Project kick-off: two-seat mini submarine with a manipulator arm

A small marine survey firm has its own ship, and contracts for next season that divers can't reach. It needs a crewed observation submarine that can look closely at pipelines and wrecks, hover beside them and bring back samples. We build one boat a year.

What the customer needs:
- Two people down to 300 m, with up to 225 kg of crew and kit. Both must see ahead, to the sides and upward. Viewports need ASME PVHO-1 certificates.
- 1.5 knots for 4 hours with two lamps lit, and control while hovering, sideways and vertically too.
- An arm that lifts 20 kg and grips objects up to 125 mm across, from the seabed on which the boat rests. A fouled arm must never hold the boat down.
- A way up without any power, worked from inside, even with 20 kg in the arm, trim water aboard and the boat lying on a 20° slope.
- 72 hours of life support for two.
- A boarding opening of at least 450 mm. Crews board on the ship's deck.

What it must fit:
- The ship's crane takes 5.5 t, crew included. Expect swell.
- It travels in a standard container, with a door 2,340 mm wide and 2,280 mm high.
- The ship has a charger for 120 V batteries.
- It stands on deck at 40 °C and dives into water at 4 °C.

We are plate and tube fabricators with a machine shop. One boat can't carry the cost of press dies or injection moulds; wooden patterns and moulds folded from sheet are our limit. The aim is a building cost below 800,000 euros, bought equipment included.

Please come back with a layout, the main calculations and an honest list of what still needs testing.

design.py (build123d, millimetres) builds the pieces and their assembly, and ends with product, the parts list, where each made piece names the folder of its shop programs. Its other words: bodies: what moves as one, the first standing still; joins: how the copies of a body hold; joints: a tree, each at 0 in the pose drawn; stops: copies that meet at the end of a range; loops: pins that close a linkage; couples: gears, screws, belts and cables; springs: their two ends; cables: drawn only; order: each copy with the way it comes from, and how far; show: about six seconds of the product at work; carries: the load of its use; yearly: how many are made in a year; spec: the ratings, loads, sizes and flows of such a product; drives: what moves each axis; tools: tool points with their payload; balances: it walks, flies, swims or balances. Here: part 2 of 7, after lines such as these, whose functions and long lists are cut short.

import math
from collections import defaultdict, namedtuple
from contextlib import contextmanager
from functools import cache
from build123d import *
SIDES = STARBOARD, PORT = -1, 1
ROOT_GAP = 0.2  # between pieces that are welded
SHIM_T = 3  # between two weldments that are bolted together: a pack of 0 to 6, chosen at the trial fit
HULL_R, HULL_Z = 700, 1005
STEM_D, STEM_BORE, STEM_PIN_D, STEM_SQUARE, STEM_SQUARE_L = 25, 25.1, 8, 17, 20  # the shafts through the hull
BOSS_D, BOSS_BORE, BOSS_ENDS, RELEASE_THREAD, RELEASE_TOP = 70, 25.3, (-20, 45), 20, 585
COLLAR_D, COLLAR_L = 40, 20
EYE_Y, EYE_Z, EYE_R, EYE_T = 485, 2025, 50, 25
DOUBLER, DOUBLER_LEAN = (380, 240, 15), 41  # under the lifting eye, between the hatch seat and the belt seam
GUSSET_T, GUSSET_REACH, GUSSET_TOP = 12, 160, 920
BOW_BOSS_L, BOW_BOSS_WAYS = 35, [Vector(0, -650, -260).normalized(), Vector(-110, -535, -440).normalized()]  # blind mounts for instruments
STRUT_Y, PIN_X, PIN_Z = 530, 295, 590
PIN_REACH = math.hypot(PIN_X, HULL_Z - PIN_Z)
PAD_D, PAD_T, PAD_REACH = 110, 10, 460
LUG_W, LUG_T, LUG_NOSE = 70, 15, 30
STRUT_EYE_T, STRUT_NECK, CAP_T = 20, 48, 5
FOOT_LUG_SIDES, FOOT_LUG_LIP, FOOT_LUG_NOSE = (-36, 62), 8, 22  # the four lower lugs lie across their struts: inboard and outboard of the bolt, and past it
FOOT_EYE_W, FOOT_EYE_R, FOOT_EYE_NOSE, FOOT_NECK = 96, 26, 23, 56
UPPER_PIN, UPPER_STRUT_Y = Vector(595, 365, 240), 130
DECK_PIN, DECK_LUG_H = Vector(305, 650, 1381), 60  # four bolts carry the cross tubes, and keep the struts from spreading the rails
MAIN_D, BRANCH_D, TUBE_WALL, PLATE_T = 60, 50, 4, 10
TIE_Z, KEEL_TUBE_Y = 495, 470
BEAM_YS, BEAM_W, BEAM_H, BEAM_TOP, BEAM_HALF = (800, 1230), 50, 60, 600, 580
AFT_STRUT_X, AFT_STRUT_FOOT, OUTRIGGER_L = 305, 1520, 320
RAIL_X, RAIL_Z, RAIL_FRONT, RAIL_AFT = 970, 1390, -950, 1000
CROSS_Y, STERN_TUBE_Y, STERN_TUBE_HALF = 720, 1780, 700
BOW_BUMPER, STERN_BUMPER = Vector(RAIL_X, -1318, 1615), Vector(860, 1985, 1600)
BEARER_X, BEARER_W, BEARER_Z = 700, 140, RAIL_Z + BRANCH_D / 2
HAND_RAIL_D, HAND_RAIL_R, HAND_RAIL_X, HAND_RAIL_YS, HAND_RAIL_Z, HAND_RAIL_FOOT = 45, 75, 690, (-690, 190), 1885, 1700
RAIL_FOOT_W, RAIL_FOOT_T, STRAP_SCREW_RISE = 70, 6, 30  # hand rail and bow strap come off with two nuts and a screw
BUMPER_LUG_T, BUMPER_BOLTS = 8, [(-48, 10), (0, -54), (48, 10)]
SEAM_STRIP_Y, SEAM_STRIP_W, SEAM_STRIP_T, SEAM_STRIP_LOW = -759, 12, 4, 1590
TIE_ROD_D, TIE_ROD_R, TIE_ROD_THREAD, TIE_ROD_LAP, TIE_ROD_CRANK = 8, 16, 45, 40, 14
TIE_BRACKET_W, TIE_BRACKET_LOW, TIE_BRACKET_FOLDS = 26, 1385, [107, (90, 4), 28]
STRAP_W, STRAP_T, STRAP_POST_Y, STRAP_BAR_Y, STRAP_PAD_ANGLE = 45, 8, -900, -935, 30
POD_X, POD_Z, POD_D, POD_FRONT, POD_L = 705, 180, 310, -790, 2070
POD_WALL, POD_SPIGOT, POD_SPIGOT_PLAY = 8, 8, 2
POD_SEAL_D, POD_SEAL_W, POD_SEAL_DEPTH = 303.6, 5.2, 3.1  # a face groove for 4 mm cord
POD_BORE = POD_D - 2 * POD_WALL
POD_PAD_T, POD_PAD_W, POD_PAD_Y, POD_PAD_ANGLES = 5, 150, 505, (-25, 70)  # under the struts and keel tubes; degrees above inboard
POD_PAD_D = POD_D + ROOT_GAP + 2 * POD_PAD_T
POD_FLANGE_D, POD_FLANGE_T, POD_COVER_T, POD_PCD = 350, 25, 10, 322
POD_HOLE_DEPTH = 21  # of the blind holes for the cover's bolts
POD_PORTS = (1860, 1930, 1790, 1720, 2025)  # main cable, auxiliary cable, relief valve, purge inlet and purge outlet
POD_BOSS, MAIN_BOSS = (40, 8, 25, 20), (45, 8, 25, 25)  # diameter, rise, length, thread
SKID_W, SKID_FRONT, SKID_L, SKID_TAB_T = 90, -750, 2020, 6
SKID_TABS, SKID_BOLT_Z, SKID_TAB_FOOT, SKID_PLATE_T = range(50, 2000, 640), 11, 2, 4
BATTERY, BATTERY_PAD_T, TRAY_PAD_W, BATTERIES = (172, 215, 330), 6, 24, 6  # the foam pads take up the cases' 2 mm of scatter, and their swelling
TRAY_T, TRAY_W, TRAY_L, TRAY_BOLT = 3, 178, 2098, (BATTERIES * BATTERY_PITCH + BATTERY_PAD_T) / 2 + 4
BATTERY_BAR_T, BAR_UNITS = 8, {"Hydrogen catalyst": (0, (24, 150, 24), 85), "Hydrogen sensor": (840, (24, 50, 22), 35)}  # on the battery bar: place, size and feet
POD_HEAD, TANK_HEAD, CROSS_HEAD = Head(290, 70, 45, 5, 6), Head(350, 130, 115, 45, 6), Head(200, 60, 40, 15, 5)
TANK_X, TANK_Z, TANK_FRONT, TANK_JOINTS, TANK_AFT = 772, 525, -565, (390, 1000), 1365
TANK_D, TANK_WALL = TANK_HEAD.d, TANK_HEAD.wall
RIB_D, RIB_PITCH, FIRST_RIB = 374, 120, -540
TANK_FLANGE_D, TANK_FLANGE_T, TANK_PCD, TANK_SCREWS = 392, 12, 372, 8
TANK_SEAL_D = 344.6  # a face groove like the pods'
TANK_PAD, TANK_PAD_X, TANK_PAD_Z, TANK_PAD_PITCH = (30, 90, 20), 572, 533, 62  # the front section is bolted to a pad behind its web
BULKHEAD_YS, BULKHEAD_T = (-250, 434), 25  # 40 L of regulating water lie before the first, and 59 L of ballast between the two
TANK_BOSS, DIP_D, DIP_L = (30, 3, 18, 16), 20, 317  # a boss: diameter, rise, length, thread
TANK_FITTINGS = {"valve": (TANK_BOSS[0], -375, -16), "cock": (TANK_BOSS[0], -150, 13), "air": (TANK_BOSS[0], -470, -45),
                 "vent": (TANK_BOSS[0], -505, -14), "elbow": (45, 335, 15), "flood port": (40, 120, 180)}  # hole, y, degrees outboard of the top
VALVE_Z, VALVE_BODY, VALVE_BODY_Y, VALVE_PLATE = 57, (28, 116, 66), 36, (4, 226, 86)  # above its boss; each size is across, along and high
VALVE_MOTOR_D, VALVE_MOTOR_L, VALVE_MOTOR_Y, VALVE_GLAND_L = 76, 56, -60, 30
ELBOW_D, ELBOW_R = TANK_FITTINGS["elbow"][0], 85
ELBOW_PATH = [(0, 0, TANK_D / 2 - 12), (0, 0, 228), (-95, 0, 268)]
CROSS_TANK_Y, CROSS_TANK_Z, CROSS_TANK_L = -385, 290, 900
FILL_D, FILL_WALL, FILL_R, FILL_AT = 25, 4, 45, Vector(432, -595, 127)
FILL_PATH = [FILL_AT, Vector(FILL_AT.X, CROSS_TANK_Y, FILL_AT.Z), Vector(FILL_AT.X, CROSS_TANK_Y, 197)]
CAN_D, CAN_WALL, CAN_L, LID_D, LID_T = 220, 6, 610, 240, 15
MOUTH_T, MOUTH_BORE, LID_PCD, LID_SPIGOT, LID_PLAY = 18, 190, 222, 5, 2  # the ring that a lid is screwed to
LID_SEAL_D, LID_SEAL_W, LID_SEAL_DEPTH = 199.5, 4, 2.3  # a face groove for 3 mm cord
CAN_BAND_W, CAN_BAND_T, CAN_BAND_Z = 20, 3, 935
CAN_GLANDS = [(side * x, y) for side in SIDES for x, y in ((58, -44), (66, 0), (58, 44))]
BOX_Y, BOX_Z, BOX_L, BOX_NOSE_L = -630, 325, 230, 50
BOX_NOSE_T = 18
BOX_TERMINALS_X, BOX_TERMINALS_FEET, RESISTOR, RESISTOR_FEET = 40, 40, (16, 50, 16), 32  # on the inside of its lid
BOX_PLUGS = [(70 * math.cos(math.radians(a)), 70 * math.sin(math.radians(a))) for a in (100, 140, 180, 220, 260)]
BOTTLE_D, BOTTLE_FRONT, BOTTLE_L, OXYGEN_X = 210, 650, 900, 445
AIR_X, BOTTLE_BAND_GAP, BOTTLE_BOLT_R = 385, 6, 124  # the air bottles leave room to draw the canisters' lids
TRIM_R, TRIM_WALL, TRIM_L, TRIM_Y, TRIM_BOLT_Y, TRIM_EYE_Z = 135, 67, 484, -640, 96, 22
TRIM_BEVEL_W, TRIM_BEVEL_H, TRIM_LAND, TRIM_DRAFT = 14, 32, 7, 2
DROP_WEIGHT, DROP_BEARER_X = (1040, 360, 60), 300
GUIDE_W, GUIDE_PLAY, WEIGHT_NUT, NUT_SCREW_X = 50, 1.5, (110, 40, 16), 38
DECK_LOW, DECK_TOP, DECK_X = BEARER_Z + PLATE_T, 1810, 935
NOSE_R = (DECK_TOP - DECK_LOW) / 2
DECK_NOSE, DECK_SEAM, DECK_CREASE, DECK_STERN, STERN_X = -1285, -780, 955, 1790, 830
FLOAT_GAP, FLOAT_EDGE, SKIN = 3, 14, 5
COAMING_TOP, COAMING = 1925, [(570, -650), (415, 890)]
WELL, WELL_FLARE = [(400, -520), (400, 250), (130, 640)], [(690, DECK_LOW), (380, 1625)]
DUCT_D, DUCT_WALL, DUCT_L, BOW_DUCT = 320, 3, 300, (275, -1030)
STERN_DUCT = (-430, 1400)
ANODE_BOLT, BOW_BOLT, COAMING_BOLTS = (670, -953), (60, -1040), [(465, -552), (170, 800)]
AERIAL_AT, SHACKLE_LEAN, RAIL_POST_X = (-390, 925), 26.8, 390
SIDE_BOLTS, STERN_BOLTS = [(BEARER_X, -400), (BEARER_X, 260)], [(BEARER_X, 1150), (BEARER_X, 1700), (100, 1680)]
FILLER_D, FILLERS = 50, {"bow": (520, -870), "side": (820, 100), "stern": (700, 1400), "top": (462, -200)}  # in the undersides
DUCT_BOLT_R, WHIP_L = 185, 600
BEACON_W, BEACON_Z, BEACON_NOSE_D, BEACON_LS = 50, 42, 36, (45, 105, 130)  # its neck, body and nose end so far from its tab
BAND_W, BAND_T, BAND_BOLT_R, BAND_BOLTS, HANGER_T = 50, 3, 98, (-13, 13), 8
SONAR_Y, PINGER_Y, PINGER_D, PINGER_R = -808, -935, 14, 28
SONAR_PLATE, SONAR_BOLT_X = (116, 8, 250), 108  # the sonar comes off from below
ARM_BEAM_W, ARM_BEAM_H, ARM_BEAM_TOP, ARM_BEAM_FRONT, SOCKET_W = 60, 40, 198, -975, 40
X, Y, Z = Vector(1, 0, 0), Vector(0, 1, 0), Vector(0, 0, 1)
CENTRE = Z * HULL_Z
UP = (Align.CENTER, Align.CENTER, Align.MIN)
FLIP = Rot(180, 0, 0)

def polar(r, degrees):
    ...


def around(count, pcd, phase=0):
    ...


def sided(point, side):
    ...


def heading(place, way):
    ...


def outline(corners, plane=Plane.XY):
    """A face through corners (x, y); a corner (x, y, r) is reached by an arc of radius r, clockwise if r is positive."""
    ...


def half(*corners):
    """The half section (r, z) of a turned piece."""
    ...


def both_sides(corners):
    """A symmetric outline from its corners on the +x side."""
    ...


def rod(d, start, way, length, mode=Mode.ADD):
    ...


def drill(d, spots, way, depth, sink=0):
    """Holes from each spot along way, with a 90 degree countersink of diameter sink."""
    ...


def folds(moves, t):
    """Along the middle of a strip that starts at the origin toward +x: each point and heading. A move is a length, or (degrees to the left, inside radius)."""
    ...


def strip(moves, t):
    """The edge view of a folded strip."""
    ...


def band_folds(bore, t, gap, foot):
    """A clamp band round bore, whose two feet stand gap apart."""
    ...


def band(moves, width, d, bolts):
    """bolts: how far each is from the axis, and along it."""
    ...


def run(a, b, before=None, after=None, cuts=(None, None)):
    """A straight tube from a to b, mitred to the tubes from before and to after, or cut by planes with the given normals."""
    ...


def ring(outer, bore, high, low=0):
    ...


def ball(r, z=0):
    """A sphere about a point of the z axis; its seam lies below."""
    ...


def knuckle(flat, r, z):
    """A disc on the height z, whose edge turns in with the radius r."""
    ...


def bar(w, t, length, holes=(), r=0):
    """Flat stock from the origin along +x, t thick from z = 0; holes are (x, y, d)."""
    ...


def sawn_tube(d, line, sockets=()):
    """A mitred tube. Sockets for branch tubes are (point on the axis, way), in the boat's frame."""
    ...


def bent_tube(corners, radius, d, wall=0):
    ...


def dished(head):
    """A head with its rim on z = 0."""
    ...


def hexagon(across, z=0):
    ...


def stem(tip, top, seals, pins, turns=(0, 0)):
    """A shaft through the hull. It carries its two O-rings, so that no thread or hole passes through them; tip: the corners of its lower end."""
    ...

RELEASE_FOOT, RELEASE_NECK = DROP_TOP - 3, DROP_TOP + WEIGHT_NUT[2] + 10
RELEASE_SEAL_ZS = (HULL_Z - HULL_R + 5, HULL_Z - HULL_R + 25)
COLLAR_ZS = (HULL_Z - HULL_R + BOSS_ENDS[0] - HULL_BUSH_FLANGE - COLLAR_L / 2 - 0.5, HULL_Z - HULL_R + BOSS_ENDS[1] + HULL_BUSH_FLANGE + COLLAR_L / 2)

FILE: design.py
@cache
def make_release_screw():
    """Eight turns of the wrench let the drop weight go. It hangs on its inner collar; the outer one keeps the sea from pushing it in."""
    r = RELEASE_THREAD / 2
    return stem([(0, RELEASE_FOOT), (r - 2, RELEASE_FOOT), (r, RELEASE_FOOT + 2), (r, RELEASE_NECK), (STEM_D / 2, RELEASE_NECK + 6)], RELEASE_TOP, RELEASE_SEAL_ZS, COLLAR_ZS)


@cache
def make_release_collar():
    with BuildPart() as p:
        add(ring(COLLAR_D, STEM_BORE, COLLAR_L / 2, -COLLAR_L / 2))
        drill(STEM_PIN_D, [(0, -COLLAR_D, 0)], Y, 2 * COLLAR_D)
    return p.part


DOUBLER_R = HULL_R + ROOT_GAP / 4 + DOUBLER[2]


@cache
def make_eye_doubler():
    """Drawn about the sphere's centre, with its middle on z."""
    with BuildPart() as p:
        with BuildSketch():
            RectangleRounded(*DOUBLER[:2], 60)
        extrude(amount=DOUBLER_R + 1)
        Sphere(DOUBLER_R, rotation=(0, 90, 180), mode=Mode.INTERSECT)
        Sphere(DOUBLER_R - DOUBLER[2], rotation=(0, 90, 180), mode=Mode.SUBTRACT)
    return p.part


@cache
def make_eye_gusset():
    """Drawn about the sphere's fore-and-aft axis, x outboard and y up. Its foot opens aft, as a V for the weld."""
    with BuildPart() as p:
        with BuildSketch():
            Polygon((EYE_T / 2, 450), (GUSSET_REACH, 450), (GUSSET_REACH, 530), (EYE_T / 2 + 15, GUSSET_TOP), (EYE_T / 2, GUSSET_TOP), align=None)
            Circle(math.sqrt(DOUBLER_R ** 2 - (EYE_Y - GUSSET_T / 2) ** 2) + ROOT_GAP, mode=Mode.SUBTRACT)
        extrude(amount=GUSSET_T / 2, both=True)
    return p.part


@cache
def make_lifting_eye():
    """Drawn about the sphere's centre, x aft and y up."""
    top = EYE_Z - HULL_Z
    with BuildPart() as p:
        with BuildSketch():
            Polygon((EYE_Y - 90, 450), (EYE_Y + EYE_R, 450), (EYE_Y + 90, 604), (EYE_Y + EYE_R, top), (EYE_Y - EYE_R, top), (EYE_Y - 90, 650), align=None)
            with Locations((EYE_Y, top)):
                Circle(EYE_R)
                Circle(16, mode=Mode.SUBTRACT)
            Circle(DOUBLER_R + ROOT_GAP / 4, mode=Mode.SUBTRACT)
        extrude(amount=EYE_T / 2, both=True)
    return p.part


@cache
def make_shackle():
    """The pin lies along x; the bow hangs toward -z."""
    with BuildPart() as p:
        add(bent_tube([(-45, 0, -15), (-45, 0, -175), (45, 0, -175), (45, 0, -15)], 44, 26))
        for side in SIDES:
            rod(58, (side * 31, 0, 0), X * side, 28)
        drill(28, [(-60, 0, 0)], X, 120)
        drill(28.4, [(0, 0, 0)], X, 60)
    return p.part


@cache
def make_shackle_pin():
    with BuildPart() as p:
        rod(28, (-60, 0, 0), X, 119)
        rod(40, (59, 0, 0), X, 8)
        rod(40, (84, -6, 0), Y, 12)
        drill(16, [(86, -6, 0)], Y, 12)
    return p.part


# Lugs and frames

LUG_Z = STRUT_Y + STRUT_EYE_T / 2 + SHIM_T + LUG_T / 2
PAD_WAY = Vector(PAD_REACH, 0, LUG_Z).normalized()  # in a lug's frame: x toward the pin, z along the bolt
LUG_FOOT = (HULL_R + PAD_T - PAD_WAY.Z * LUG_Z) / PAD_WAY.X
LUG_BEVEL = math.degrees(math.atan(-PAD_WAY.Z / PAD_WAY.X))


@cache
def make_pad():
    """A doubler, hollowed to the sphere, with a tell-tale hole."""
    seat = lambda r: math.sqrt(HULL_R ** 2 - r ** 2) - HULL_R + ROOT_GAP
    edge = PAD_D / 2
    with BuildPart() as p:
        revolve(half((6, seat(edge - 3)), (edge, seat(edge - 3)), (edge, PAD_T - 4), (edge - 4, PAD_T), (6, PAD_T)), Axis.Z)
        add(ball(HULL_R, ROOT_GAP - HULL_R), mode=Mode.SUBTRACT)
    return p.part


@cache
def make_bow_boss():
    with BuildPart() as p:
        revolve(half((0, 0), (20, 0), (20, 3), (13, 10), (13, BOW_BOSS_L - 1), (12, BOW_BOSS_L), (0, BOW_BOSS_L)), Axis.Z)
        drill(12, [Z * BOW_BOSS_L], -Z, BOW_BOSS_L - 9)
    return p.part


@cache
def make_lug():
    """Its hole is spotted from the strut's eye at the trial fit, and drilled then."""
    lean = LUG_T / 2 * math.tan(math.radians(LUG_BEVEL))
    with BuildPart() as p:
        extrude(half((LUG_FOOT - lean, -LUG_T / 2), (PIN_REACH + LUG_NOSE, -LUG_T / 2), (PIN_REACH + LUG_NOSE, LUG_T / 2), (LUG_FOOT + lean, LUG_T / 2)), LUG_W / 2, both=True)
        drill(17, [(PIN_REACH, 0, LUG_T / 2)], -Z, LUG_T)
    return p.part


@cache
def make_strut_eye():
    with BuildPart() as p:
        with BuildSketch():
            Circle(23)
            Polygon((0, -23), (STRUT_NECK, -21), (STRUT_NECK, 21), (0, 23), align=None)
        extrude(amount=STRUT_EYE_T / 2, both=True)
        drill(16, [(0, 0, STRUT_EYE_T)], -Z, 2 * STRUT_EYE_T)
    return p.part


@cache
def make_foot_lug():
    """Its foot opens away from the strut, as a V for the weld. Its hole is spotted from the strut's eye at the trial fit, and drilled then."""
    foot, edge = LUG_FOOT + LUG_T / 2 * abs(math.tan(math.radians(LUG_BEVEL))), PIN_REACH + FOOT_LUG_LIP
    low, high = FOOT_LUG_SIDES
    with BuildPart() as p:
        with BuildSketch():
            Polygon((foot, low), (edge, low), (edge, high), (foot, high), align=None)
            with Locations((PIN_REACH, 0)):
                Circle(FOOT_LUG_NOSE)
        extrude(amount=LUG_T / 2, both=True)
        drill(17, [(PIN_REACH, 0, LUG_T / 2)], -Z, LUG_T)
    return p.part


@cache
def make_foot_eye():
    """The broad, round head of a lower strut."""
    shoulder, wide = FOOT_NECK - FOOT_EYE_R, FOOT_EYE_W / 2 - FOOT_EYE_R
    with BuildPart() as p:
        with BuildSketch():
            Polygon((FOOT_EYE_R - FOOT_EYE_NOSE, 0), (shoulder, -wide), (shoulder, wide), align=None)
            offset(amount=FOOT_EYE_R)
        extrude(amount=STRUT_EYE_T / 2, both=True)
        drill(16, [(0, 0, STRUT_EYE_T)], -Z, 2 * STRUT_EYE_T)
    return p.part


@cache
def make_deck_lug():
    """Drawn about the sphere's centre, x along the boat and y up. It is drilled through with its ear, at the trial fit."""
    pin = Vector(DECK_PIN.Y, DECK_PIN.Z - HULL_Z)
    with BuildPart() as p:
        with BuildSketch():
            with Locations(pin + X * DECK_LUG_H / 2):
                Rectangle(260, DECK_LUG_H, align=(Align.MAX, Align.CENTER))
            Circle(math.sqrt(HULL_R ** 2 - (DECK_PIN.X - PLATE_T) ** 2) + ROOT_GAP / 2, mode=Mode.SUBTRACT)
        extrude(amount=PLATE_T / 2, both=True)
        drill(17, [pin + Z * PLATE_T], -Z, 2 * PLATE_T)
    return p.part


@cache
def make_deck_ear():
    front, low, high = DECK_PIN.Y - DECK_LUG_H / 2, DECK_PIN.Z - DECK_LUG_H / 2, DECK_PIN.Z + DECK_LUG_H / 2
    return cradle([(front, low), (CROSS_Y - 5, low), (CROSS_Y - 5, high), (front, high)], [(CROSS_Y, RAIL_Z, BRANCH_D - ROOT_GAP)], [(DECK_PIN.Y, DECK_PIN.Z, 17)])


@cache
def make_strut_cap():
    return ring(MAIN_D, 0, CAP_T)


@cache
def make_tube_cap():
    return ring(BRANCH_D, 0, CAP_T)


STRUT_REACH = math.hypot(POD_X - PIN_X, PIN_Z - POD_Z) - FOOT_NECK - CAP_T  # from the top of the tube to the pod's axis
STRUT_SOCKET = (PIN_Z - TIE_Z) * math.sqrt(2) - FOOT_NECK - CAP_T
TIE_HALF = PIN_X + PIN_Z - TIE_Z


@cache
def make_strut():
    """Along x, coped to the pod's pad about z, with a socket for the tie."""
    with BuildPart() as p:
        rod(MAIN_D, (0, 0, 0), X, STRUT_REACH)
        drill(MAIN_D - 2 * TUBE_WALL, [(0, 0, 0)], X, STRUT_REACH)
        drill(POD_PAD_D + 2 * ROOT_GAP, [(STRUT_REACH, 0, MAIN_D)], -Z, 2 * MAIN_D)
        drill(BRANCH_D, [(STRUT_SOCKET, 0, 0)], Vector(-1, 1, 0), 3 * MAIN_D)
    return p.part


def branch(length):
    """A plain tube along z, whose ends enter sockets in the main tubes."""
    return ring(BRANCH_D, BRANCH_D - 2 * TUBE_WALL, length)


@cache
def make_tie():
    return branch(2 * TIE_HALF)


@cache
def make_keel_tube():
    with BuildPart() as p:
        rod(BRANCH_D, (-POD_X, 0, 0), X, 2 * POD_X)
        drill(BRANCH_D - 2 * TUBE_WALL, [(-POD_X, 0, 0)], X, 2 * POD_X)
        drill(POD_PAD_D + 2 * ROOT_GAP, [(side * POD_X, 0, BRANCH_D) for side in SIDES], -Z, 2 * BRANCH_D)
    return p.part


HANDLE_D, HANDLE_R, HANDLE_L = 16, 32, 140
HANDLE_PATH = [(0, 0, 0), (0, 0, 90), (HANDLE_L, 0, 90), (HANDLE_L, 0, 0)]


@cache
def make_handle():
    return bent_tube(HANDLE_PATH, HANDLE_R, HANDLE_D)


def cradle(corners, seats, holes=()):
    """A plate cut to the round members that it joins; seats and holes are (x, y, d)."""
    with BuildPart() as p:
        with BuildSketch():
            add(outline(corners))
            for x, y, d in [*((x, y, d + 2 * ROOT_GAP) for x, y, d in seats), *holes]:
                with Locations((x, y)):
                    Circle(d / 2, mode=Mode.SUBTRACT)
        extrude(amount=PLATE_T / 2, both=True)
    return p.part


@cache
def make_tank_web():
    strut = PIN_X + PIN_Z + MAIN_D / 2 * math.sqrt(2) + ROOT_GAP  # x + z along the strut's back
    return cradle([(385, strut - 385), (490, strut - 490), (640, 490), (640, 620)], [(TANK_X, TANK_Z, TANK_D)], [(505, 520, 60)])


@cache
def make_tank_pad():
    """Its holes are spotted from the tank's lug at the trial fit, and tapped then."""
    with BuildPart() as p:
        Box(*TANK_PAD, align=UP)
        drill(10, [at + Z * TANK_PAD[2] for at in around(2, TANK_PAD_PITCH, 90)], -Z, TANK_PAD[2] - 2)
    return p.part


TANK_LUG_BOLTS = [(TANK_PAD_X, TANK_PAD_Z + way * TANK_PAD_PITCH / 2) for way in SIDES]


@cache
def make_tank_lug():
    return cradle([(550, 478), (640, 492), (640, 590), (550, 586)], [(TANK_X, TANK_Z, TANK_D)], [(x, z, 11) for x, z in TANK_LUG_BOLTS])


@cache
def make_tank_saddle():
    return cradle([(500, BEAM_TOP), (500, 330), (600, 230), (690, 300), (690, 400), (640, BEAM_TOP)], [(TANK_X, TANK_Z, TANK_D), (POD_X, POD_Z, POD_D)], [(565, 390, 70)])


@cache
def make_bow_tank_saddle():
    return cradle([(-KEEL_TUBE_Y - 15, POD_Z), (-KEEL_TUBE_Y, POD_Z - 20), (CROSS_TANK_Y + 60, POD_Z - 10), (CROSS_TANK_Y + 60, CROSS_TANK_Z - 40), (-KEEL_TUBE_Y - 15, CROSS_TANK_Z - 15)],
                  [(-KEEL_TUBE_Y, POD_Z, BRANCH_D), (CROSS_TANK_Y, CROSS_TANK_Z, CROSS_HEAD.d)])


@cache
def make_box_hanger():
    return cradle([(-STRUT_Y - 10, TIE_Z + 18), (BOX_Y - 50, BOX_Z + 120), (BOX_Y - 50, BOX_Z + 50), (BOX_Y + 70, BOX_Z + 60), (-STRUT_Y + 5, TIE_Z - 15)],
                  [(-STRUT_Y, TIE_Z, BRANCH_D), (BOX_Y, BOX_Z, CAN_D)])


def box_tube(length):
    with BuildPart() as p:
        with BuildSketch():
            Rectangle(BEAM_W, BEAM_H)
            Rectangle(BEAM_W - 10, BEAM_H - 10, mode=Mode.SUBTRACT)
        extrude(amount=length / 2, both=True)
    return p.part


@cache
def make_bottle_beam():
    return box_tube(2 * BEAM_HALF)


@cache
def make_outrigger():
    return box_tube(OUTRIGGER_L)


BOTTLE_BAND_FOLDS = band_folds(BOTTLE_D, BAND_T, BOTTLE_BAND_GAP, 24)


@cache
def make_bottle_band():
    return band(BOTTLE_BAND_FOLDS, 30, 9, [(BOTTLE_BOLT_R, 0)])


@cache
def make_bottle():
    r, length, heel = BOTTLE_D / 2, BOTTLE_L, 45
    with BuildPart() as p:
        revolve(half((0, heel), (r, heel), (r, length - r), (30, length - r), (30, length + 15), (52, length + 15), (52, length + 120), (42, length + 142), (22, length + 150), (0, length + 150)), Axis.Z)
        add(FLIP * knuckle(r - heel, heel, -heel))
        add(Solid.make_sphere(r, Plane.XY.offset(length - r), 0, 90))
        drill(50, [(-60, 0, length + 85)], X, 120)
    return p.part


def upper_pin(side, end):
    return CENTRE + Vector(side * UPPER_PIN.X, end * UPPER_PIN.Y, UPPER_PIN.Z).normalized() * math.hypot(PIN_REACH, STRUT_Y)


def rail_socket(side, end):
    return Vector(side * RAIL_X, end * UPPER_STRUT_Y, RAIL_Z)


@cache
def make_upper_strut():
    return branch((rail_socket(1, 1) - upper_pin(1, 1)).length - STRUT_NECK - CAP_T)


@cache
def make_cross_tube():
    return branch(2 * RAIL_X)


@cache
def make_stern_tube():
    return branch(2 * STERN_TUBE_HALF)


def guard_corners(side):
    """Round the boat on one side, from the far corner of the bow bumper to that of the stern bumper."""
    feet = [Vector(side * RAIL_X, y, RAIL_Z) for y in (RAIL_FRONT - BUMPER_LUG_T, RAIL_AFT + BUMPER_LUG_T)]
    return [sided(BOW_BUMPER, -side), sided(BOW_BUMPER, side), *feet, sided(STERN_BUMPER, side), sided(STERN_BUMPER, -side)]


def guard_run(side, k):
    """k: 0 the bow bumper, 1 its stay, 2 the side rail, 3 the stern stay, 4 the stern bumper. Rail and stays end on their flanges."""
    before, a, b, after = [guard_corners(-side)[2], *guard_corners(side), guard_corners(-side)[3]][k:k + 4]
    flanges = Y * 2 * BUMPER_LUG_T * (k == 2)
    return run(a + flanges, b - flanges, None if k in (2, 3) else before, None if k in (1, 2) else after, (Y, Y))


def rail_sockets(side):
    return [(Vector(side * RAIL_X, end * CROSS_Y, RAIL_Z), -X * side) for end in SIDES] + [(rail_socket(side, end), (upper_pin(side, end) - rail_socket(side, end)).normalized()) for end in SIDES]


@cache
def make_side_rail(side):
    return sawn_tube(MAIN_D, guard_run(side, 2), rail_sockets(side))


@cache
def make_guard_tube(side, k):
    return sawn_tube(MAIN_D, guard_run(side, k))


@cache
def make_bumper_lug():
    """A flange about the rail's axis, with y up."""
    with BuildPart() as p:
        with BuildSketch():
            add(outline(BUMPER_BOLTS))
            offset(amount=14)
            Circle(MAIN_D / 2 + 6)
        extrude(amount=BUMPER_LUG_T / 2, both=True)
        drill(11, [(*at, BUMPER_LUG_T) for at in BUMPER_BOLTS], -Z, 2 * BUMPER_LUG_T)
    return p.part


@cache
def make_tube_eye():
    return bar(24, 5, 28, [(16, 0, 10)], r=11)


AFT_STRUT = run(Vector(0, AFT_STRUT_FOOT, BEAM_TOP), Vector(0, STERN_TUBE_Y, RAIL_Z), cuts=(Z, None))


@cache
def make_aft_strut():
    with BuildPart() as p:
        add(sawn_tube(BRANCH_D, AFT_STRUT._replace(length=AFT_STRUT.length - 10)))
        drill(BRANCH_D, [Z * AFT_STRUT.length - heading(AFT_STRUT.place.inverse(), X) * BRANCH_D], heading(AFT_STRUT.place.inverse(), X), 2 * BRANCH_D)
    return p.part


LAMP_TONGUE = (900, -325)
BEARER_HOLES, PLATE_HOLES = [ANODE_BOLT, *SIDE_BOLTS, *STERN_BOLTS[:2]], both_sides([COAMING_BOLTS[1], STERN_BOLTS[2]])


@cache
def make_bearer():
    """The port one; turned over, it is the starboard one."""
    inner, outer = BEARER_X - BEARER_W / 2, BEARER_X + BEARER_W / 2
    x, y = LAMP_TONGUE
    with BuildPart() as p:
        extrude(outline([(inner, -1040), (outer, -1040), (outer, y - 70), (x, y - 35), (x, y + 35), (outer, y + 70), (outer, DECK_STERN), (inner, DECK_STERN)]), PLATE_T / 2, both=True)
        drill(12, [(*at, PLATE_T) for at in BEARER_HOLES], -Z, 2 * PLATE_T)
    return p.part


@cache
def make_bow_bearer():
    wide = SONAR_PLATE[2] / 2
    with BuildPart() as p:
        extrude(outline(both_sides([(wide, -CROSS_Y + 40), (wide, SONAR_Y - 60), (100, SONAR_Y - 90), (100, -1075)])), PLATE_T)
        drill(12, both_sides([BOW_BOLT]), Z, PLATE_T)
        drill(8, both_sides([(SONAR_BOLT_X, SONAR_Y)]), Z, PLATE_T)
    return p.part

@cache
def make_canister_plate():
    with BuildPart() as p:
        extrude(outline(both_sides([(262, CROSS_Y - 30), (262, 1560), (140, DECK_STERN)])), PLATE_T)
        drill(12, PLATE_HOLES, Z, PLATE_T)
    return p.part


HAND_RAIL_PATH = [(side * HAND_RAIL_X, y, z) for side in SIDES for y, z in [(HAND_RAIL_YS[1], HAND_RAIL_FOOT), (HAND_RAIL_YS[1], HAND_RAIL_Z), (HAND_RAIL_YS[0], HAND_RAIL_Z)][::-side]]


@cache
def make_hand_rail():
    return bent_tube(HAND_RAIL_PATH, HAND_RAIL_R, HAND_RAIL_D, 3)


# The bow strap starts upright on the bumper, runs over the nose and ends on the hand rail
STRAP_START = Vector(0, BOW_BUMPER.Y, BOW_BUMPER.Z + MAIN_D / 2)
STRAP_FOLDS = [55, (66, 180), 180, (24, 12), 331.9, (90, 12), 19.1]
STRAP_TOP = STRAP_START.Z + folds(STRAP_FOLDS, STRAP_T)[-4][0].X


@cache
def make_bow_strap():
    with BuildPart() as p:
        extrude(strip(STRAP_FOLDS, STRAP_T), STRAP_W / 2, both=True)
        drill(9, [(STRAP_SCREW_RISE, -STRAP_T / 2, 0)], Y, STRAP_T, sink=18)
    return p.part


STRAP_POST_L = STRAP_TOP - STRAP_T / 2 - DECK_TOP


@cache
def make_strap_post():
    return bar(STRAP_W, STRAP_T, STRAP_POST_L)


@cache
def make_strap_bar():
    return bar(30, 6, 180)


@cache
def make_strap_stay():
    return bar(30, 6, 73.4)


@cache
def make_strap_pad():
    return bar(30, 6, 110)


@cache
def make_rail_post():
    return bar(30, 6, HAND_RAIL_Z - HAND_RAIL_D / 2 - DECK_TOP)


POST_BLOCK = 25, 25, 30


@cache
def make_post_block():
    return bar(*POST_BLOCK)


SEAM_STRIP_FOLDS = [DECK_TOP - FLOAT_EDGE - SEAM_STRIP_LOW, (90, FLOAT_EDGE), 2 * (DECK_X - FLOAT_EDGE), (90, FLOAT_EDGE), DECK_TOP - FLOAT_EDGE - SEAM_STRIP_LOW]
TIE_ROD_PATH = [(0, 0, 0), (0, 0, -45), (TIE_ROD_CRANK, 0, -85), (TIE_ROD_CRANK, 0, -160)]
TIE_ROD_X = DECK_X + SEAM_STRIP_T + TIE_ROD_D / 2
TIE_BRACKET_X = RAIL_X - (MAIN_D + SEAM_STRIP_T) / 2
TIE_BRACKET_HOLE = Vector(folds(TIE_BRACKET_FOLDS, SEAM_STRIP_T)[-1][0].X - SEAM_STRIP_T / 2, TIE_ROD_X + TIE_ROD_CRANK - TIE_BRACKET_X)  # on the underside of its lip


@cache
def make_seam_strip():
    """It runs over both side floats, and is drawn down by a rod at each end."""
    with BuildPart() as p:
        extrude(strip(SEAM_STRIP_FOLDS, SEAM_STRIP_T), SEAM_STRIP_W / 2, both=True)
    return p.part


@cache
def make_tie_rod():
    return bent_tube(TIE_ROD_PATH, TIE_ROD_R, TIE_ROD_D)


@cache
def make_tie_bracket():
    with BuildPart() as p:
        extrude(strip(TIE_BRACKET_FOLDS, SEAM_STRIP_T), TIE_BRACKET_W / 2, both=True)
        drill(TIE_ROD_D + 1, [TIE_BRACKET_HOLE], X, SEAM_STRIP_T)
    return p.part


RAIL_FOOT_REACH = Vector(SIDE_BOLTS[1]) - Vector(HAND_RAIL_X, HAND_RAIL_YS[1])


@cache
def make_rail_foot():
    """It takes the place of a float washer."""
    middle = RAIL_FOOT_W / 2
    return bar(RAIL_FOOT_W, RAIL_FOOT_T, 130, [(middle, 0, HAND_RAIL_D + 2 * ROOT_GAP), (middle + RAIL_FOOT_REACH.length, 0, 13)], r=20)


@cache
def make_strap_tab():
    return bar(STRAP_W, STRAP_T, 50, [(STRAP_SCREW_RISE + ROOT_GAP, 0, 8)], r=8)


@cache
def make_beacon_tab():
    return bar(30, 6, 60, [(BEACON_Z, 0, 13)], r=10)


@cache
def make_beacon():
    """A square body with bevelled corners, and a round nose that holds the lens."""
    neck, body, nose = BEACON_LS
    r = BEACON_NOSE_D / 2
    with BuildPart() as p:
        with BuildSketch(Plane.XY.offset(neck)) as s:
            Rectangle(BEACON_W, BEACON_W)
            chamfer(s.vertices(), 8)
        extrude(amount=body - neck)
        revolve(half((0, -18), (6, -18), (6, 0), (16, 0), (16, neck), (r, neck), (r, nose - 2), (r - 2, nose), (r - 6, nose), (r - 8, nose - 6), (0, nose - 6)), Axis.Z)
    return p.part


# Battery pods


@cache
def make_pod_shell():
    with BuildPart() as p:
        add(ring(POD_D, POD_BORE, POD_L))
        for boss, z in zip((MAIN_BOSS, *[POD_BOSS] * 4), POD_PORTS):
            drill(boss[0], [(POD_D / 2, 0, z)], -X, 2 * POD_WALL)
    return p.part


POD_PAD_ARC = POD_PAD_ANGLES[1] - POD_PAD_ANGLES[0]


@cache
def make_pod_pad():
    """It lies evenly about +x."""
    r = POD_PAD_D / 2
    with BuildPart() as p:
        add(ring(POD_PAD_D, POD_PAD_D - 2 * POD_PAD_T, POD_PAD_W / 2, -POD_PAD_W / 2))
        extrude(outline([(0, 0), polar(2 * r, -POD_PAD_ARC / 2), polar(2 * r, POD_PAD_ARC / 2)]), POD_PAD_W, both=True, mode=Mode.INTERSECT)
    return p.part


@cache
def make_pod_flange():
    """z points out of the pod."""
    r = POD_BORE / 2
    with BuildPart() as p:
        revolve(half((r, 0), (POD_FLANGE_D / 2 - 10, 0), (POD_FLANGE_D / 2, 10), (POD_FLANGE_D / 2, POD_FLANGE_T), (r + 1, POD_FLANGE_T), (r, POD_FLANGE_T - 2)), Axis.Z)
        drill(8, [at + Z * POD_FLANGE_T for at in around(4, POD_PCD, 45)], -Z, POD_HOLE_DEPTH)
    return p.part


@cache
def make_cover_ring():
    """It seals on its face, so that the flange's bore may shrink and go oval in welding; the short spigot only finds the place."""
    r, spigot_r = POD_HEAD.d / 2 - POD_HEAD.wall - 2, (POD_BORE - POD_SPIGOT_PLAY) / 2
    with BuildPart() as p:
        revolve(half((r, POD_COVER_T - 1.5), (r + 1.5, POD_COVER_T), (POD_FLANGE_D / 2 - 1, POD_COVER_T), (POD_FLANGE_D / 2, POD_COVER_T - 1), (POD_FLANGE_D / 2, 0), (spigot_r, 0),
                     (spigot_r, 1 - POD_SPIGOT), (spigot_r - 1, -POD_SPIGOT), (r, -POD_SPIGOT)), Axis.Z)
        add(ring(POD_SEAL_D + POD_SEAL_W, POD_SEAL_D - POD_SEAL_W, POD_SEAL_DEPTH), mode=Mode.SUBTRACT)
        drill(9, [at + Z * POD_COVER_T for at in around(4, POD_PCD, 45)], -Z, POD_COVER_T)
    return p.part


@cache
def make_cover_head():
    return dished(POD_HEAD)


SKID_H = POD_Z - POD_D / 2 - SKID_PLATE_T
SKID_TAB_MITRE = math.degrees(math.asin((SKID_W + SKID_TAB_T) / POD_D))
SKID_TAB_H = POD_Z - math.sqrt((POD_D / 2) ** 2 - (SKID_W / 2) ** 2) - SKID_TAB_FOOT


@cache
def make_skid():
    with BuildPart() as p:
        Box(SKID_W, SKID_H, SKID_L, align=UP)
        drill(9, [(-SKID_W / 2, SKID_BOLT_Z - SKID_H / 2, z) for z in SKID_TABS], X, SKID_W)
    return p.part


@cache
def make_skid_plate():
    return bar(SKID_W, SKID_PLATE_T, SKID_L)


@cache
def make_skid_tab():
    """Its top is mitred to the pod."""
    rise = SKID_TAB_T * math.tan(math.radians(SKID_TAB_MITRE))
    with BuildPart() as p:
        extrude(half((0, 0), (SKID_TAB_H, 0), (SKID_TAB_H + rise, SKID_TAB_T), (0, SKID_TAB_T)), 30, both=True)
        drill(9, [(SKID_BOLT_Z - SKID_TAB_FOOT, 0, 0)], Z, SKID_TAB_T)
    return p.part


@cache
def make_tow_lug():
    with BuildPart() as p:
        with BuildSketch() as s:
            Polygon((120, -75), (245, 0), (120, 75), align=None)
            fillet(s.vertices().sort_by(Axis.X)[-1], 26)
            Circle(POD_D / 2 + ROOT_GAP, mode=Mode.SUBTRACT)
            with Locations((192, 0)):
                Circle(12, mode=Mode.SUBTRACT)
        extrude(amount=PLATE_T / 2, both=True)
    return p.part


@cache
def make_claw_rest():
    return bar(90, 6, 100, r=10)


TRAY_FOLDS = [30, (90, TRAY_T), TRAY_W - 2 * TRAY_T, (90, TRAY_T), 30]
TRAY_MIDDLE = Vector(30 + 1.5 * TRAY_T, TRAY_W / 2 + TRAY_T / 2)
TRAY_DROP = math.sqrt((POD_BORE / 2 - 2 * TRAY_T) ** 2 - (TRAY_MIDDLE.Y - 1.5 * TRAY_T) ** 2) + 1.5 * TRAY_T  # its corners lie on the pod's bore


@cache
def make_battery_tray():
    with BuildPart() as p:
        extrude(strip(TRAY_FOLDS, TRAY_T), TRAY_L / 2, both=True)
        drill(9, [TRAY_MIDDLE + Vector(5, 0, end * TRAY_BOLT) for end in SIDES], -X, 10)
    return p.part


@cache
def make_battery():
    """Standing on z = 0, with its posts on top."""
    w, h, length = BATTERY
    with BuildPart() as p:
        with BuildSketch():
            RectangleRounded(w, length, 8)
        extrude(amount=h)
        fillet(p.edges().group_by(Axis.Z)[0], 4)
        with Locations([(40, end * 125, h) for end in SIDES]):
            Cylinder(9, 14, align=UP)
    return p.part


@cache
def make_battery_pad():
    return bar(BATTERY[0], BATTERY_PAD_T, BATTERY[1])


@cache
def make_tray_pad():
    return bar(TRAY_PAD_W, (TRAY_W - BATTERY[0]) / 2, 2 * TRAY_BOLT)


FUSE_REACH = 36


@cache
def make_battery_fuse():
    """It clamps on a post; the cable goes on its stud, toward +y."""
    with BuildPart() as p:
        with Locations((0, FUSE_REACH / 2, 0)):
            Box(26, FUSE_REACH + 26, 10, align=UP)
        rod(8, (0, FUSE_REACH, 10), Z, 4)
        drill(18, [(0, 0, 0)], Z, 10)
    return p.part


@cache
def make_relief_valve():
    with BuildPart() as p:
        extrude(hexagon(27), 8)
        revolve(half((0, -20), (10, -20), (10, 8), (13, 8), (13, 28), (0, 28)), Axis.Z)
        drill(8, [(0, 0, -20)], Z, 30)
    return p.part


@cache
def make_purge_coupling():
    """Drawn with its pressure cap on."""
    with BuildPart() as p:
        extrude(hexagon(27), 8)
        revolve(half((0, -20), (10, -20), (10, 8), (11, 8), (11, 16), (14, 16), (14, 40), (12, 42), (0, 42)), Axis.Z)
        drill(10, [(0, 0, -20)], Z, 54)
    return p.part


@cache
def make_battery_bar():
    middle = TRAY_BOLT + 15
    return bar(30, BATTERY_BAR_T, 2 * middle, [*((middle + end * TRAY_BOLT, 0, 8) for end in SIDES), *((middle + y + end * feet, 0, 5) for y, size, feet in BAR_UNITS.values() for end in SIDES)])


# Ribbed tanks; z runs aft and x up

PLUG_Z = 24
TANK_SPANS = [(TANK_FRONT, TANK_JOINTS[0] - TANK_FLANGE_T), (TANK_JOINTS[0] + TANK_FLANGE_T, TANK_JOINTS[1] - TANK_FLANGE_T), (TANK_JOINTS[1] + TANK_FLANGE_T, TANK_AFT)]


@cache
def make_tank_shell(k, side=PORT):
    with BuildPart() as p:
        add(ring(TANK_D, TANK_D - 2 * TANK_WALL, TANK_SPANS[k][1], TANK_SPANS[k][0]))
        for d, y, angle in TANK_FITTINGS.values() if k == 0 else ():
            drill(d, [polar(TANK_D / 2, side * angle) + Z * y], -polar(1, side * angle), 3 * TANK_WALL)
    return p.part


@cache
def make_tank_head():
    with BuildPart() as p:
        add(dished(TANK_HEAD))
        drill(TANK_BOSS[0], [(TANK_D / 2, 0, PLUG_Z)], -X, 2 * TANK_WALL)
    return p.part


@cache
def make_dip_tube():
    """Through it, air drives the regulating water out again."""
    return ring(DIP_D, DIP_D - 4, 0, -DIP_L)


@cache
def make_rib():
    return ring(RIB_D, TANK_D + 2 * ROOT_GAP, PLATE_T / 2, -PLATE_T / 2)


@cache
def make_cut_rib():
    """Its gap, toward +x, lies on the outboard side."""
    with BuildPart() as p:
        add(make_rib())
        extrude(outline([(0, 0), polar(RIB_D, 22), polar(RIB_D, -22)]), PLATE_T, both=True, mode=Mode.SUBTRACT)
    return p.part


TANK_FLANGE_BORE = TANK_D - 2 * TANK_WALL - 10


def tank_flange(t, bore, hole):
    with BuildPart() as p:
        add(ring(TANK_FLANGE_D, bore, t))
        drill(hole, around(TANK_SCREWS, TANK_PCD), Z, t)
    return p.part


@cache
def make_tank_flange():
    """The flanges close metal to metal round the O-ring in this groove."""
    with BuildPart() as p:
        add(tank_flange(TANK_FLANGE_T, TANK_FLANGE_BORE, 9))
        add(ring(TANK_SEAL_D + POD_SEAL_W, TANK_SEAL_D - POD_SEAL_W, TANK_FLANGE_T, TANK_FLANGE_T - POD_SEAL_DEPTH), mode=Mode.SUBTRACT)
    return p.part


@cache
def make_tapped_flange():
    return tank_flange(TANK_FLANGE_T, TANK_FLANGE_BORE, 8)


@cache
def make_bulkhead():
    return ring(TANK_D - 2 * TANK_WALL - 2 * ROOT_GAP, 0, BULKHEAD_T)


@cache
def make_vent_elbow():
    return bent_tube(ELBOW_PATH, ELBOW_R, ELBOW_D, 3.5)


@cache
def make_hose_union():
    with BuildPart() as p:
        extrude(hexagon(50), 16)
        revolve(half((0, -12), (ELBOW_D / 2 - 3.55, -12), (ELBOW_D / 2 - 3.55, 16), (21, 16), (21, 50), (0, 50)), Axis.Z)
        Hole(14)
        drill(30, [(0, 0, 50)], -Z, 32)
    return p.part


@cache
def make_vent_valve():
    with BuildPart() as p:
        revolve(half((12.5, -30), (15, -30), (15, 0), (22, 0), (22, 70), (18, 76), (12.5, 76)), Axis.Z)
    return p.part


@cache
def make_tank_vent():
    """It lets the regulating tank's air out into the sea"""
    with BuildPart() as p:
        extrude(hexagon(22), 14)
        revolve(half((0, -16), (8, -16), (8, 14), (13, 14), (13, 42), (10, 45), (0, 45)), Axis.Z)
        drill(6, [(0, 0, -16)], Z, 26)
        drill(5, [(0, -15, 6)], Y, 15)
    return p.part


VALVE_FACE, VALVE_FRONT = VALVE_BODY[0] / 2, VALVE_BODY_Y + VALVE_BODY[1] / 2
VALVE_SCREWS = [Vector(VALVE_FACE, VALVE_FRONT - 12, side * 24) for side in SIDES]
MOTOR_SCREWS = [Vector(VALVE_FACE, VALVE_MOTOR_Y, side * 15) for side in SIDES]


@cache
def make_flood_valve():
    """A flat ball valve, drawn about its middle height; the stem points down into the tank, and y is forward. It takes its plate and motor on either hand."""
    with BuildPart() as p:
        with Locations((0, VALVE_BODY_Y)):
            Box(*VALVE_BODY)
        chamfer(p.edges().filter_by(Axis.Y), 2)
        rod(24, (0, 0, -VALVE_Z), Z, VALVE_Z)
        rod(16, (0, 0, -VALVE_Z), -Z, 16)
        drill(10, [(0, 0, -VALVE_Z - 16)], Z, VALVE_Z + 21)
        drill(10, [(0, 0, 0)], Y, VALVE_FRONT)
        drill(5, VALVE_SCREWS, -X, VALVE_BODY[0])
    return p.part


@cache
def make_valve_motor():
    """It lies behind the valve; x is outboard, and the gland points inboard."""
    r = VALVE_MOTOR_D / 2
    with BuildPart() as p:
        with BuildSketch(Plane.YZ.offset(VALVE_FACE)):
            with Locations((VALVE_MOTOR_Y, 0)):
                Circle(r)
        extrude(amount=-VALVE_MOTOR_L)
        chamfer(p.edges().group_by(Axis.X)[0], 6)
        rod(16, (VALVE_FACE - VALVE_MOTOR_L, VALVE_MOTOR_Y, 0), -X, VALVE_GLAND_L)
        with Locations((0, VALVE_MOTOR_Y + r, 0)):
            Box(VALVE_BODY[0], 16, 40, align=(Align.CENTER, Align.MAX, Align.CENTER))
        drill(5, MOTOR_SCREWS, -X, 10)
    return p.part


@cache
def make_valve_union():
    """The valve's mouth to the sea."""
    with BuildPart() as p:
        extrude(hexagon(22), 14, mode=Mode.ADD)
        revolve(half((0, 14), (9, 14), (9, 26), (11, 26), (11, 44), (7, 48), (7, 58), (0, 58)), Axis.Z)
        Hole(5)
    return p.part


@cache
def make_valve_plate():
    """It lies outboard of the valve, with the position dial over the motor and the hand lever before it."""
    face, pivot = VALVE_FACE + VALVE_PLATE[0], 52
    with BuildPart() as p:
        with Locations((VALVE_FACE, 0)):
            Box(*VALVE_PLATE, align=(Align.MIN, Align.CENTER, Align.CENTER))
        rod(70, (face, VALVE_MOTOR_Y, 0), X, 10)
        drill(46, [(face + 10, VALVE_MOTOR_Y, 0)], -X, 10)
        rod(18, (face, pivot, 0), X, 26)
        rod(10, (face + 18, pivot, 0), -Y, pivot - VALVE_MOTOR_Y)
        rod(8, (face + 18, pivot, -26), Z, 52)
        drill(5.5, VALVE_SCREWS + MOTOR_SCREWS, X, VALVE_PLATE[0])
    return p.part


@cache
def make_cock():
    with BuildPart() as p:
        rod(16, (0, 0, -16), Z, 16)
        extrude(hexagon(22), 22)
        rod(28, (0, 0, 22), Z, 30)
        rod(16, (0, 0, 38), -Y, 55)
        rod(8, (0, 0, 52), Z, 14)
        rod(8, (-25, 0, 66), X, 50)
        drill(6, [(0, 0, -16)], Z, 54)
    return p.part


# Bow tank, junction box, canisters and weights


@cache
def make_bow_tank_shell():
    with BuildPart() as p:
        add(ring(CROSS_HEAD.d, CROSS_HEAD.d - 2 * CROSS_HEAD.wall, CROSS_TANK_L / 2, -CROSS_TANK_L / 2))
        drill(FILL_D, [(CROSS_HEAD.d / 2, 0, FILL_AT.X)], -X, 3 * CROSS_HEAD.wall)
    return p.part


@cache
def make_bow_tank_head():
    return dished(CROSS_HEAD)


CAN_BORE = CAN_D - 2 * CAN_WALL


def can_shell(length):
    """It stands on its mouth ring, whose face is on z = 0."""
    return ring(CAN_D, CAN_BORE, length, MOUTH_T)


@cache
def make_mouth_ring():
    """Its face, on z = 0, and its groove are cut after all welding. The lid seals on that face, so the bore may go oval and may be painted."""
    with BuildPart() as p:
        add(ring(LID_D, MOUTH_BORE, 0, -MOUTH_T))
        add(ring(LID_SEAL_D + LID_SEAL_W, LID_SEAL_D - LID_SEAL_W, 0, -LID_SEAL_DEPTH), mode=Mode.SUBTRACT)
        drill(6, around(4, LID_PCD, 45), -Z, 15)
    return p.part


@cache
def make_canister():
    return can_shell(CAN_L)


@cache
def make_canister_band():
    return ring(CAN_D + 2 * ROOT_GAP + 2 * CAN_BAND_T, CAN_D + 2 * ROOT_GAP, CAN_BAND_W / 2, -CAN_BAND_W / 2)


@cache
def make_box_shell():
    return can_shell(BOX_L)


@cache
def make_canister_top():
    return ring(CAN_D, 0, LID_T)


def lid(ports, d, mounts):
    """The short spigot only finds the place, and two tapped holes in the rim jack the lid off. mounts: (x, feet, thread) of each unit on it."""
    r, spigot_r = LID_D / 2, (MOUTH_BORE - LID_PLAY) / 2
    with BuildPart() as p:
        revolve(half((0, -LID_T), (r - 2, -LID_T), (r, 2 - LID_T), (r, 0), (spigot_r, 0), (spigot_r, LID_SPIGOT - 1), (spigot_r - 1, LID_SPIGOT), (0, LID_SPIGOT)), Axis.Z)
        drill(d, [(x, y, -LID_T) for x, y in ports], Z, LID_T + LID_SPIGOT)
        for x, feet, size in mounts:
            drill(size, [(x, side * feet, LID_SPIGOT) for side in SIDES], -Z, 12)
        drill(6.6, around(4, LID_PCD, 45), -Z, LID_T)
        drill(6, around(2, LID_PCD, 90), -Z, LID_T)
    return p.part


@cache
def make_canister_lid():
    return lid(CAN_GLANDS, 25, [(0, 60, 6)])


@cache
def make_box_lid():
    return lid(BOX_PLUGS, 16, [(BOX_TERMINALS_X, BOX_TERMINALS_FEET, 6), (0, RESISTOR_FEET, 4)])


@cache
def make_box_nose():
    """A thick, flat end plate as wide as the lid."""
    r = LID_D / 2
    with BuildPart() as p:
        revolve(half((0, BOX_NOSE_L), (0, BOX_NOSE_L - BOX_NOSE_T), (CAN_BORE / 2 - 5, BOX_NOSE_L - BOX_NOSE_T), (CAN_BORE / 2, BOX_NOSE_L - BOX_NOSE_T - 5), (CAN_BORE / 2, 0), (CAN_D / 2, 0),
                     (r, r - CAN_D / 2), (r, BOX_NOSE_L - 3), (r - 3, BOX_NOSE_L)), Axis.Z)
    return p.part


def footed_box(size, feet, hole):
    """A bought unit on a foot plate with two holes."""
    with BuildPart() as p:
        Box(size[0], 2 * feet + 20, 3, align=UP)
        Box(*size, align=UP)
        drill(hole, [(0, side * feet, 0) for side in SIDES], Z, 3)
    return p.part


@cache
def make_motor_controller():
    with BuildPart() as p:
        add(footed_box((70, 96, 380), 60, 6.6))
        with Locations([(side * 40, y, 220) for side in SIDES for y in range(-42, 43, 21)]):
            Box(10, 4, 320)
    return p.part


@cache
def make_main_contactor():
    with BuildPart() as p:
        add(footed_box((80, 96, 200), 60, 6.6))
        with Locations([(0, side * 24, 200) for side in SIDES]):
            Cylinder(19, 110, align=UP)
    return p.part


@cache
def make_terminal_block():
    return footed_box((36, 56, 110), BOX_TERMINALS_FEET, 6.6)


@cache
def make_plug():
    with BuildPart() as p:
        revolve(half((4.6, -18), (8, -18), (8, 0), (19, 0), (19, 32), (17, 32), (17, 95), (9, 135), (4.6, 135)), Axis.Z)
    return p.part


@cache
def make_blank_plug():
    with BuildPart() as p:
        extrude(hexagon(28), 6)
        rod(25, (0, 0, 0), -Z, 20)
    return p.part


SOCKET_TAB_HOLE = 85


@cache
def make_socket_tab():
    """It closes the starboard outrigger, and carries the charging socket"""
    return bar(BEAM_H, PLATE_T, SOCKET_TAB_HOLE + 25, [(SOCKET_TAB_HOLE, 0, 16)], r=10)


@cache
def make_charging_socket():
    """Drawn with its pressure cap on."""
    with BuildPart() as p:
        extrude(hexagon(30), 6)
        revolve(half((0, -18), (8, -18), (8, 6), (14, 6), (14, 16), (17, 16), (17, 45), (14, 48), (0, 48)), Axis.Z)
        drill(9.2, [(0, 0, -18)], Z, 18)
    return p.part


ARM_BEAM_LOW = ARM_BEAM_TOP - ARM_BEAM_H
TRIM_BOLTS = [side * TRIM_BOLT_Y for side in SIDES]


def trough(r, length):
    """A half round along x that stands on z = 0. It is widest and longest at the edge of its bevels, where the mould parts."""
    lean, top = math.tan(math.radians(TRIM_DRAFT)), TRIM_BEVEL_H + TRIM_LAND
    land = math.sqrt(r ** 2 - top ** 2)
    wide = land + lean * TRIM_LAND
    rim = wide - TRIM_BEVEL_W
    with BuildPart() as p:
        extrude(outline([(rim, 0), (wide, TRIM_BEVEL_H), (land, top), (-land, top, -r), (-wide, TRIM_BEVEL_H), (-rim, 0)], Plane.YZ), length / 2, both=True)
        extrude(half(*both_sides([(length / 2 - lean * TRIM_BEVEL_H, 0), (length / 2, TRIM_BEVEL_H), (length / 2 - lean * r, TRIM_BEVEL_H + r)])), 2 * r, both=True, mode=Mode.INTERSECT)
    return p.part


def trim_hollow(length):
    r = TRIM_R - TRIM_WALL
    with BuildPart() as p:
        extrude(outline([(r, 0), (0, r, -r), (-r, 0, -r)], Plane.YZ), length / 2, both=True)
    return p.part


@cache
def make_trim_weight():
    """Drawn as it is cast, rims down. The holes in its ends take eye bolts, to lift it by."""
    with BuildPart() as p:
        add(trough(TRIM_R, TRIM_L))
        add(trim_hollow(2 * TRIM_L), mode=Mode.SUBTRACT)
        drill(12, [(0, y, 0) for y in TRIM_BOLTS], Z, 30)
        for side in SIDES:
            drill(12, [(side * TRIM_L / 2, y, TRIM_EYE_Z) for y in TRIM_BOLTS], -X * side, 30)
    return p.part


GUIDE_Y = DROP_WEIGHT[1] / 2 - PLATE_T
NUT_SCREWS = both_sides([(NUT_SCREW_X, 0)])


@cache
def make_drop_weight():
    """Its four notches lie on the guides, which take every side load."""
    with BuildPart() as p:
        with BuildSketch():
            RectangleRounded(*DROP_WEIGHT[:2], 40)
            with Locations([(side * DROP_BEARER_X, end * DROP_WEIGHT[1] / 2) for side in SIDES for end in SIDES]):
                Rectangle(GUIDE_W + 2 * GUIDE_PLAY, 2 * (PLATE_T + GUIDE_PLAY), mode=Mode.SUBTRACT)
        extrude(amount=DROP_WEIGHT[2])
        drill(25, [(0, 0, DROP_WEIGHT[2])], -Z, DROP_WEIGHT[2])
        drill(12, [(x, y, DROP_WEIGHT[2]) for x, y in NUT_SCREWS], -Z, 26)
    return p.part


@cache
def make_weight_nut():
    """Bronze, so that it can't rust fast. It floats 2 mm under its two shoulder screws, and so can't bend the release screw."""
    with BuildPart() as p:
        Box(*WEIGHT_NUT, align=UP)
        drill(RELEASE_THREAD, [(0, 0, 0)], Z, WEIGHT_NUT[2])
        drill(20, NUT_SCREWS, Z, WEIGHT_NUT[2])
    return p.part


@cache
def make_weight_bearer():
    return bar(50, PLATE_T, 2 * KEEL_TUBE_Y + 50)


@cache
def make_weight_guide():
    return bar(GUIDE_W, PLATE_T, 45)


@cache
def make_fill_pipe():
    with BuildPart() as p:
        add(bent_tube(FILL_PATH, FILL_R, FILL_D, FILL_WALL))
        drill(20, [FILL_AT], Y, 30)
    return p.part


@cache
def make_fill_cap():
    with BuildPart() as p:
        revolve(half((10, -20), (10, 0), (22, 0), (22, 22), (11, 22), (11, 10), (0, 10), (0, -20)), Axis.Z)
        with PolarLocations(24, 4, 20):
            with Locations((0, 0, 14)):
                Box(10, 20, 12)
    return p.part


# Floats


def inset_face(corners, inset, radius, z):
    """A convex outline with round corners, drawn in by inset."""
    face = outline(corners, Plane.XY.offset(z))
    wire = face.outer_wire().offset_2d(-radius, Kind.INTERSECTION)
    return Face(wire.offset_2d(radius - inset, Kind.ARC))


def sharp_edges(solid):
    normals = defaultdict(list)
    for face in solid.faces():
        for edge in face.edges():
            normals[edge].append(face.normal_at(edge @ 0.5))
    return [edge for edge, pair in normals.items() if pair[0].get_angle(pair[-1]) > 2]


def float_body(kind, side, inset, ease=fillet):
    """A float's outer shape, or with inset the room inside its skin; ease breaks its edges."""
    mirrored = lambda corners: [(side * x, y) for x, y in corners]
    duct = {("bow", PORT): BOW_DUCT, ("stern", STARBOARD): STERN_DUCT}.get((kind, side))
    plan, low, high = {"side": (mirrored([(FLOAT_GAP, DECK_SEAM), (DECK_X, DECK_SEAM), (DECK_X, DECK_CREASE), (FLOAT_GAP, DECK_CREASE)]), DECK_LOW, DECK_TOP),
                       "stern": (mirrored([(FLOAT_GAP, DECK_CREASE + FLOAT_GAP), (DECK_X, DECK_CREASE + FLOAT_GAP), (STERN_X, DECK_STERN), (FLOAT_GAP, DECK_STERN)]), DECK_LOW, DECK_TOP),
                       "top": (both_sides(COAMING), DECK_TOP, COAMING_TOP), "bow": (None, DECK_LOW, DECK_TOP)}[kind]
    with BuildPart() as p:
        if plan:
            extrude(inset_face(plan, inset, FLOAT_EDGE + 6, low + inset), high - low - 2 * inset, dir=Z)
        else:
            r, middle, front, back = NOSE_R - inset, low + NOSE_R, DECK_NOSE + inset, DECK_SEAM - FLOAT_GAP - inset
            section = outline([(back, middle - r), (back, middle + r), (front + r, middle + r), (front, middle, -r), (front + r, middle - r, -r)], Plane.YZ.offset(side * (FLOAT_GAP + inset)))
            extrude(section, DECK_X - FLOAT_GAP - 2 * inset, dir=X * side)
        if kind in ("side", "top"):
            extrude(inset_face(both_sides(WELL), -inset, 100, DECK_LOW - 10), 600, dir=Z, mode=Mode.SUBTRACT)
        if kind == "side":  # clear of the sphere
            a, b = map(Vector, WELL_FLARE)
            shift = (b - a).cross(Z).normalized() * inset
            revolve(half((0, low - 30), a + (a - b) * 0.1 + shift, b + shift, (0, b.Y + shift.Y)), Axis.Z, mode=Mode.SUBTRACT)
        if duct:
            drill(DUCT_D + 0.4 + 2 * inset, [(*duct, DECK_LOW - 10)], Z, 600)
        ease(sharp_edges(p.part), FLOAT_EDGE - inset)
    return p.part


def float_bolts(kind, side):
    spots = {"bow": [ANODE_BOLT, BOW_BOLT], "side": SIDE_BOLTS + COAMING_BOLTS, "stern": STERN_BOLTS, "top": both_sides(COAMING_BOLTS)}[kind]
    return [Vector(side * x, y, DECK_LOW - 10) for x, y in spots]


DUCT_BOLTS = [*(Pos(Vector(BOW_DUCT) + polar(DUCT_BOLT_R, angle) + Z * DECK_TOP) for angle in (40, 90, 140)), Pos(Vector(BOW_DUCT) + X * DUCT_BOLT_R + Z * DECK_LOW) * FLIP]


def float_piece(kind, side, inset, hollow):
    with BuildPart() as p:
        add(float_body(kind, side, inset, fillet if hollow or (kind, side) == ("bow", PORT) else chamfer))
        if hollow:
            add(float_body(kind, side, SKIN), mode=Mode.SUBTRACT)
            drill(FILLER_D, [sided((*FILLERS[kind], DECK_TOP if kind == "top" else DECK_LOW), side)], Z, SKIN + 1)
        drill(13, float_bolts(kind, side), Z, 600)
        if (kind, side) == ("side", STARBOARD):
            drill(13, [(*AERIAL_AT, DECK_LOW - 10)], Z, 600)  # for the aerial's cable
        if (kind, side) == ("bow", PORT):
            for at in DUCT_BOLTS:
                drill(9 if hollow else 8, [at.position], heading(at, -Z), 30)
        if kind == "side":
            drill(HAND_RAIL_D + 1, [(side * HAND_RAIL_X, HAND_RAIL_YS[1], HAND_RAIL_FOOT - 2)], Z, 200)
    return p.part


@cache
def make_float_skin(kind, side=PORT):
    return float_piece(kind, side, 0, True)

@cache
def make_float_core(kind, side=PORT):
    """The poured foam fills the skin's round edges too; its own are drawn bevelled"""
    return float_piece(kind, side, SKIN + 0.2, False)


@cache
def make_duct():
    return ring(DUCT_D, DUCT_D - 2 * DUCT_WALL, DUCT_L)


@cache
def make_anode():
    with BuildPart() as p:
        Cylinder(37.5, 40, align=UP)
        Hole(6)
    return p.part
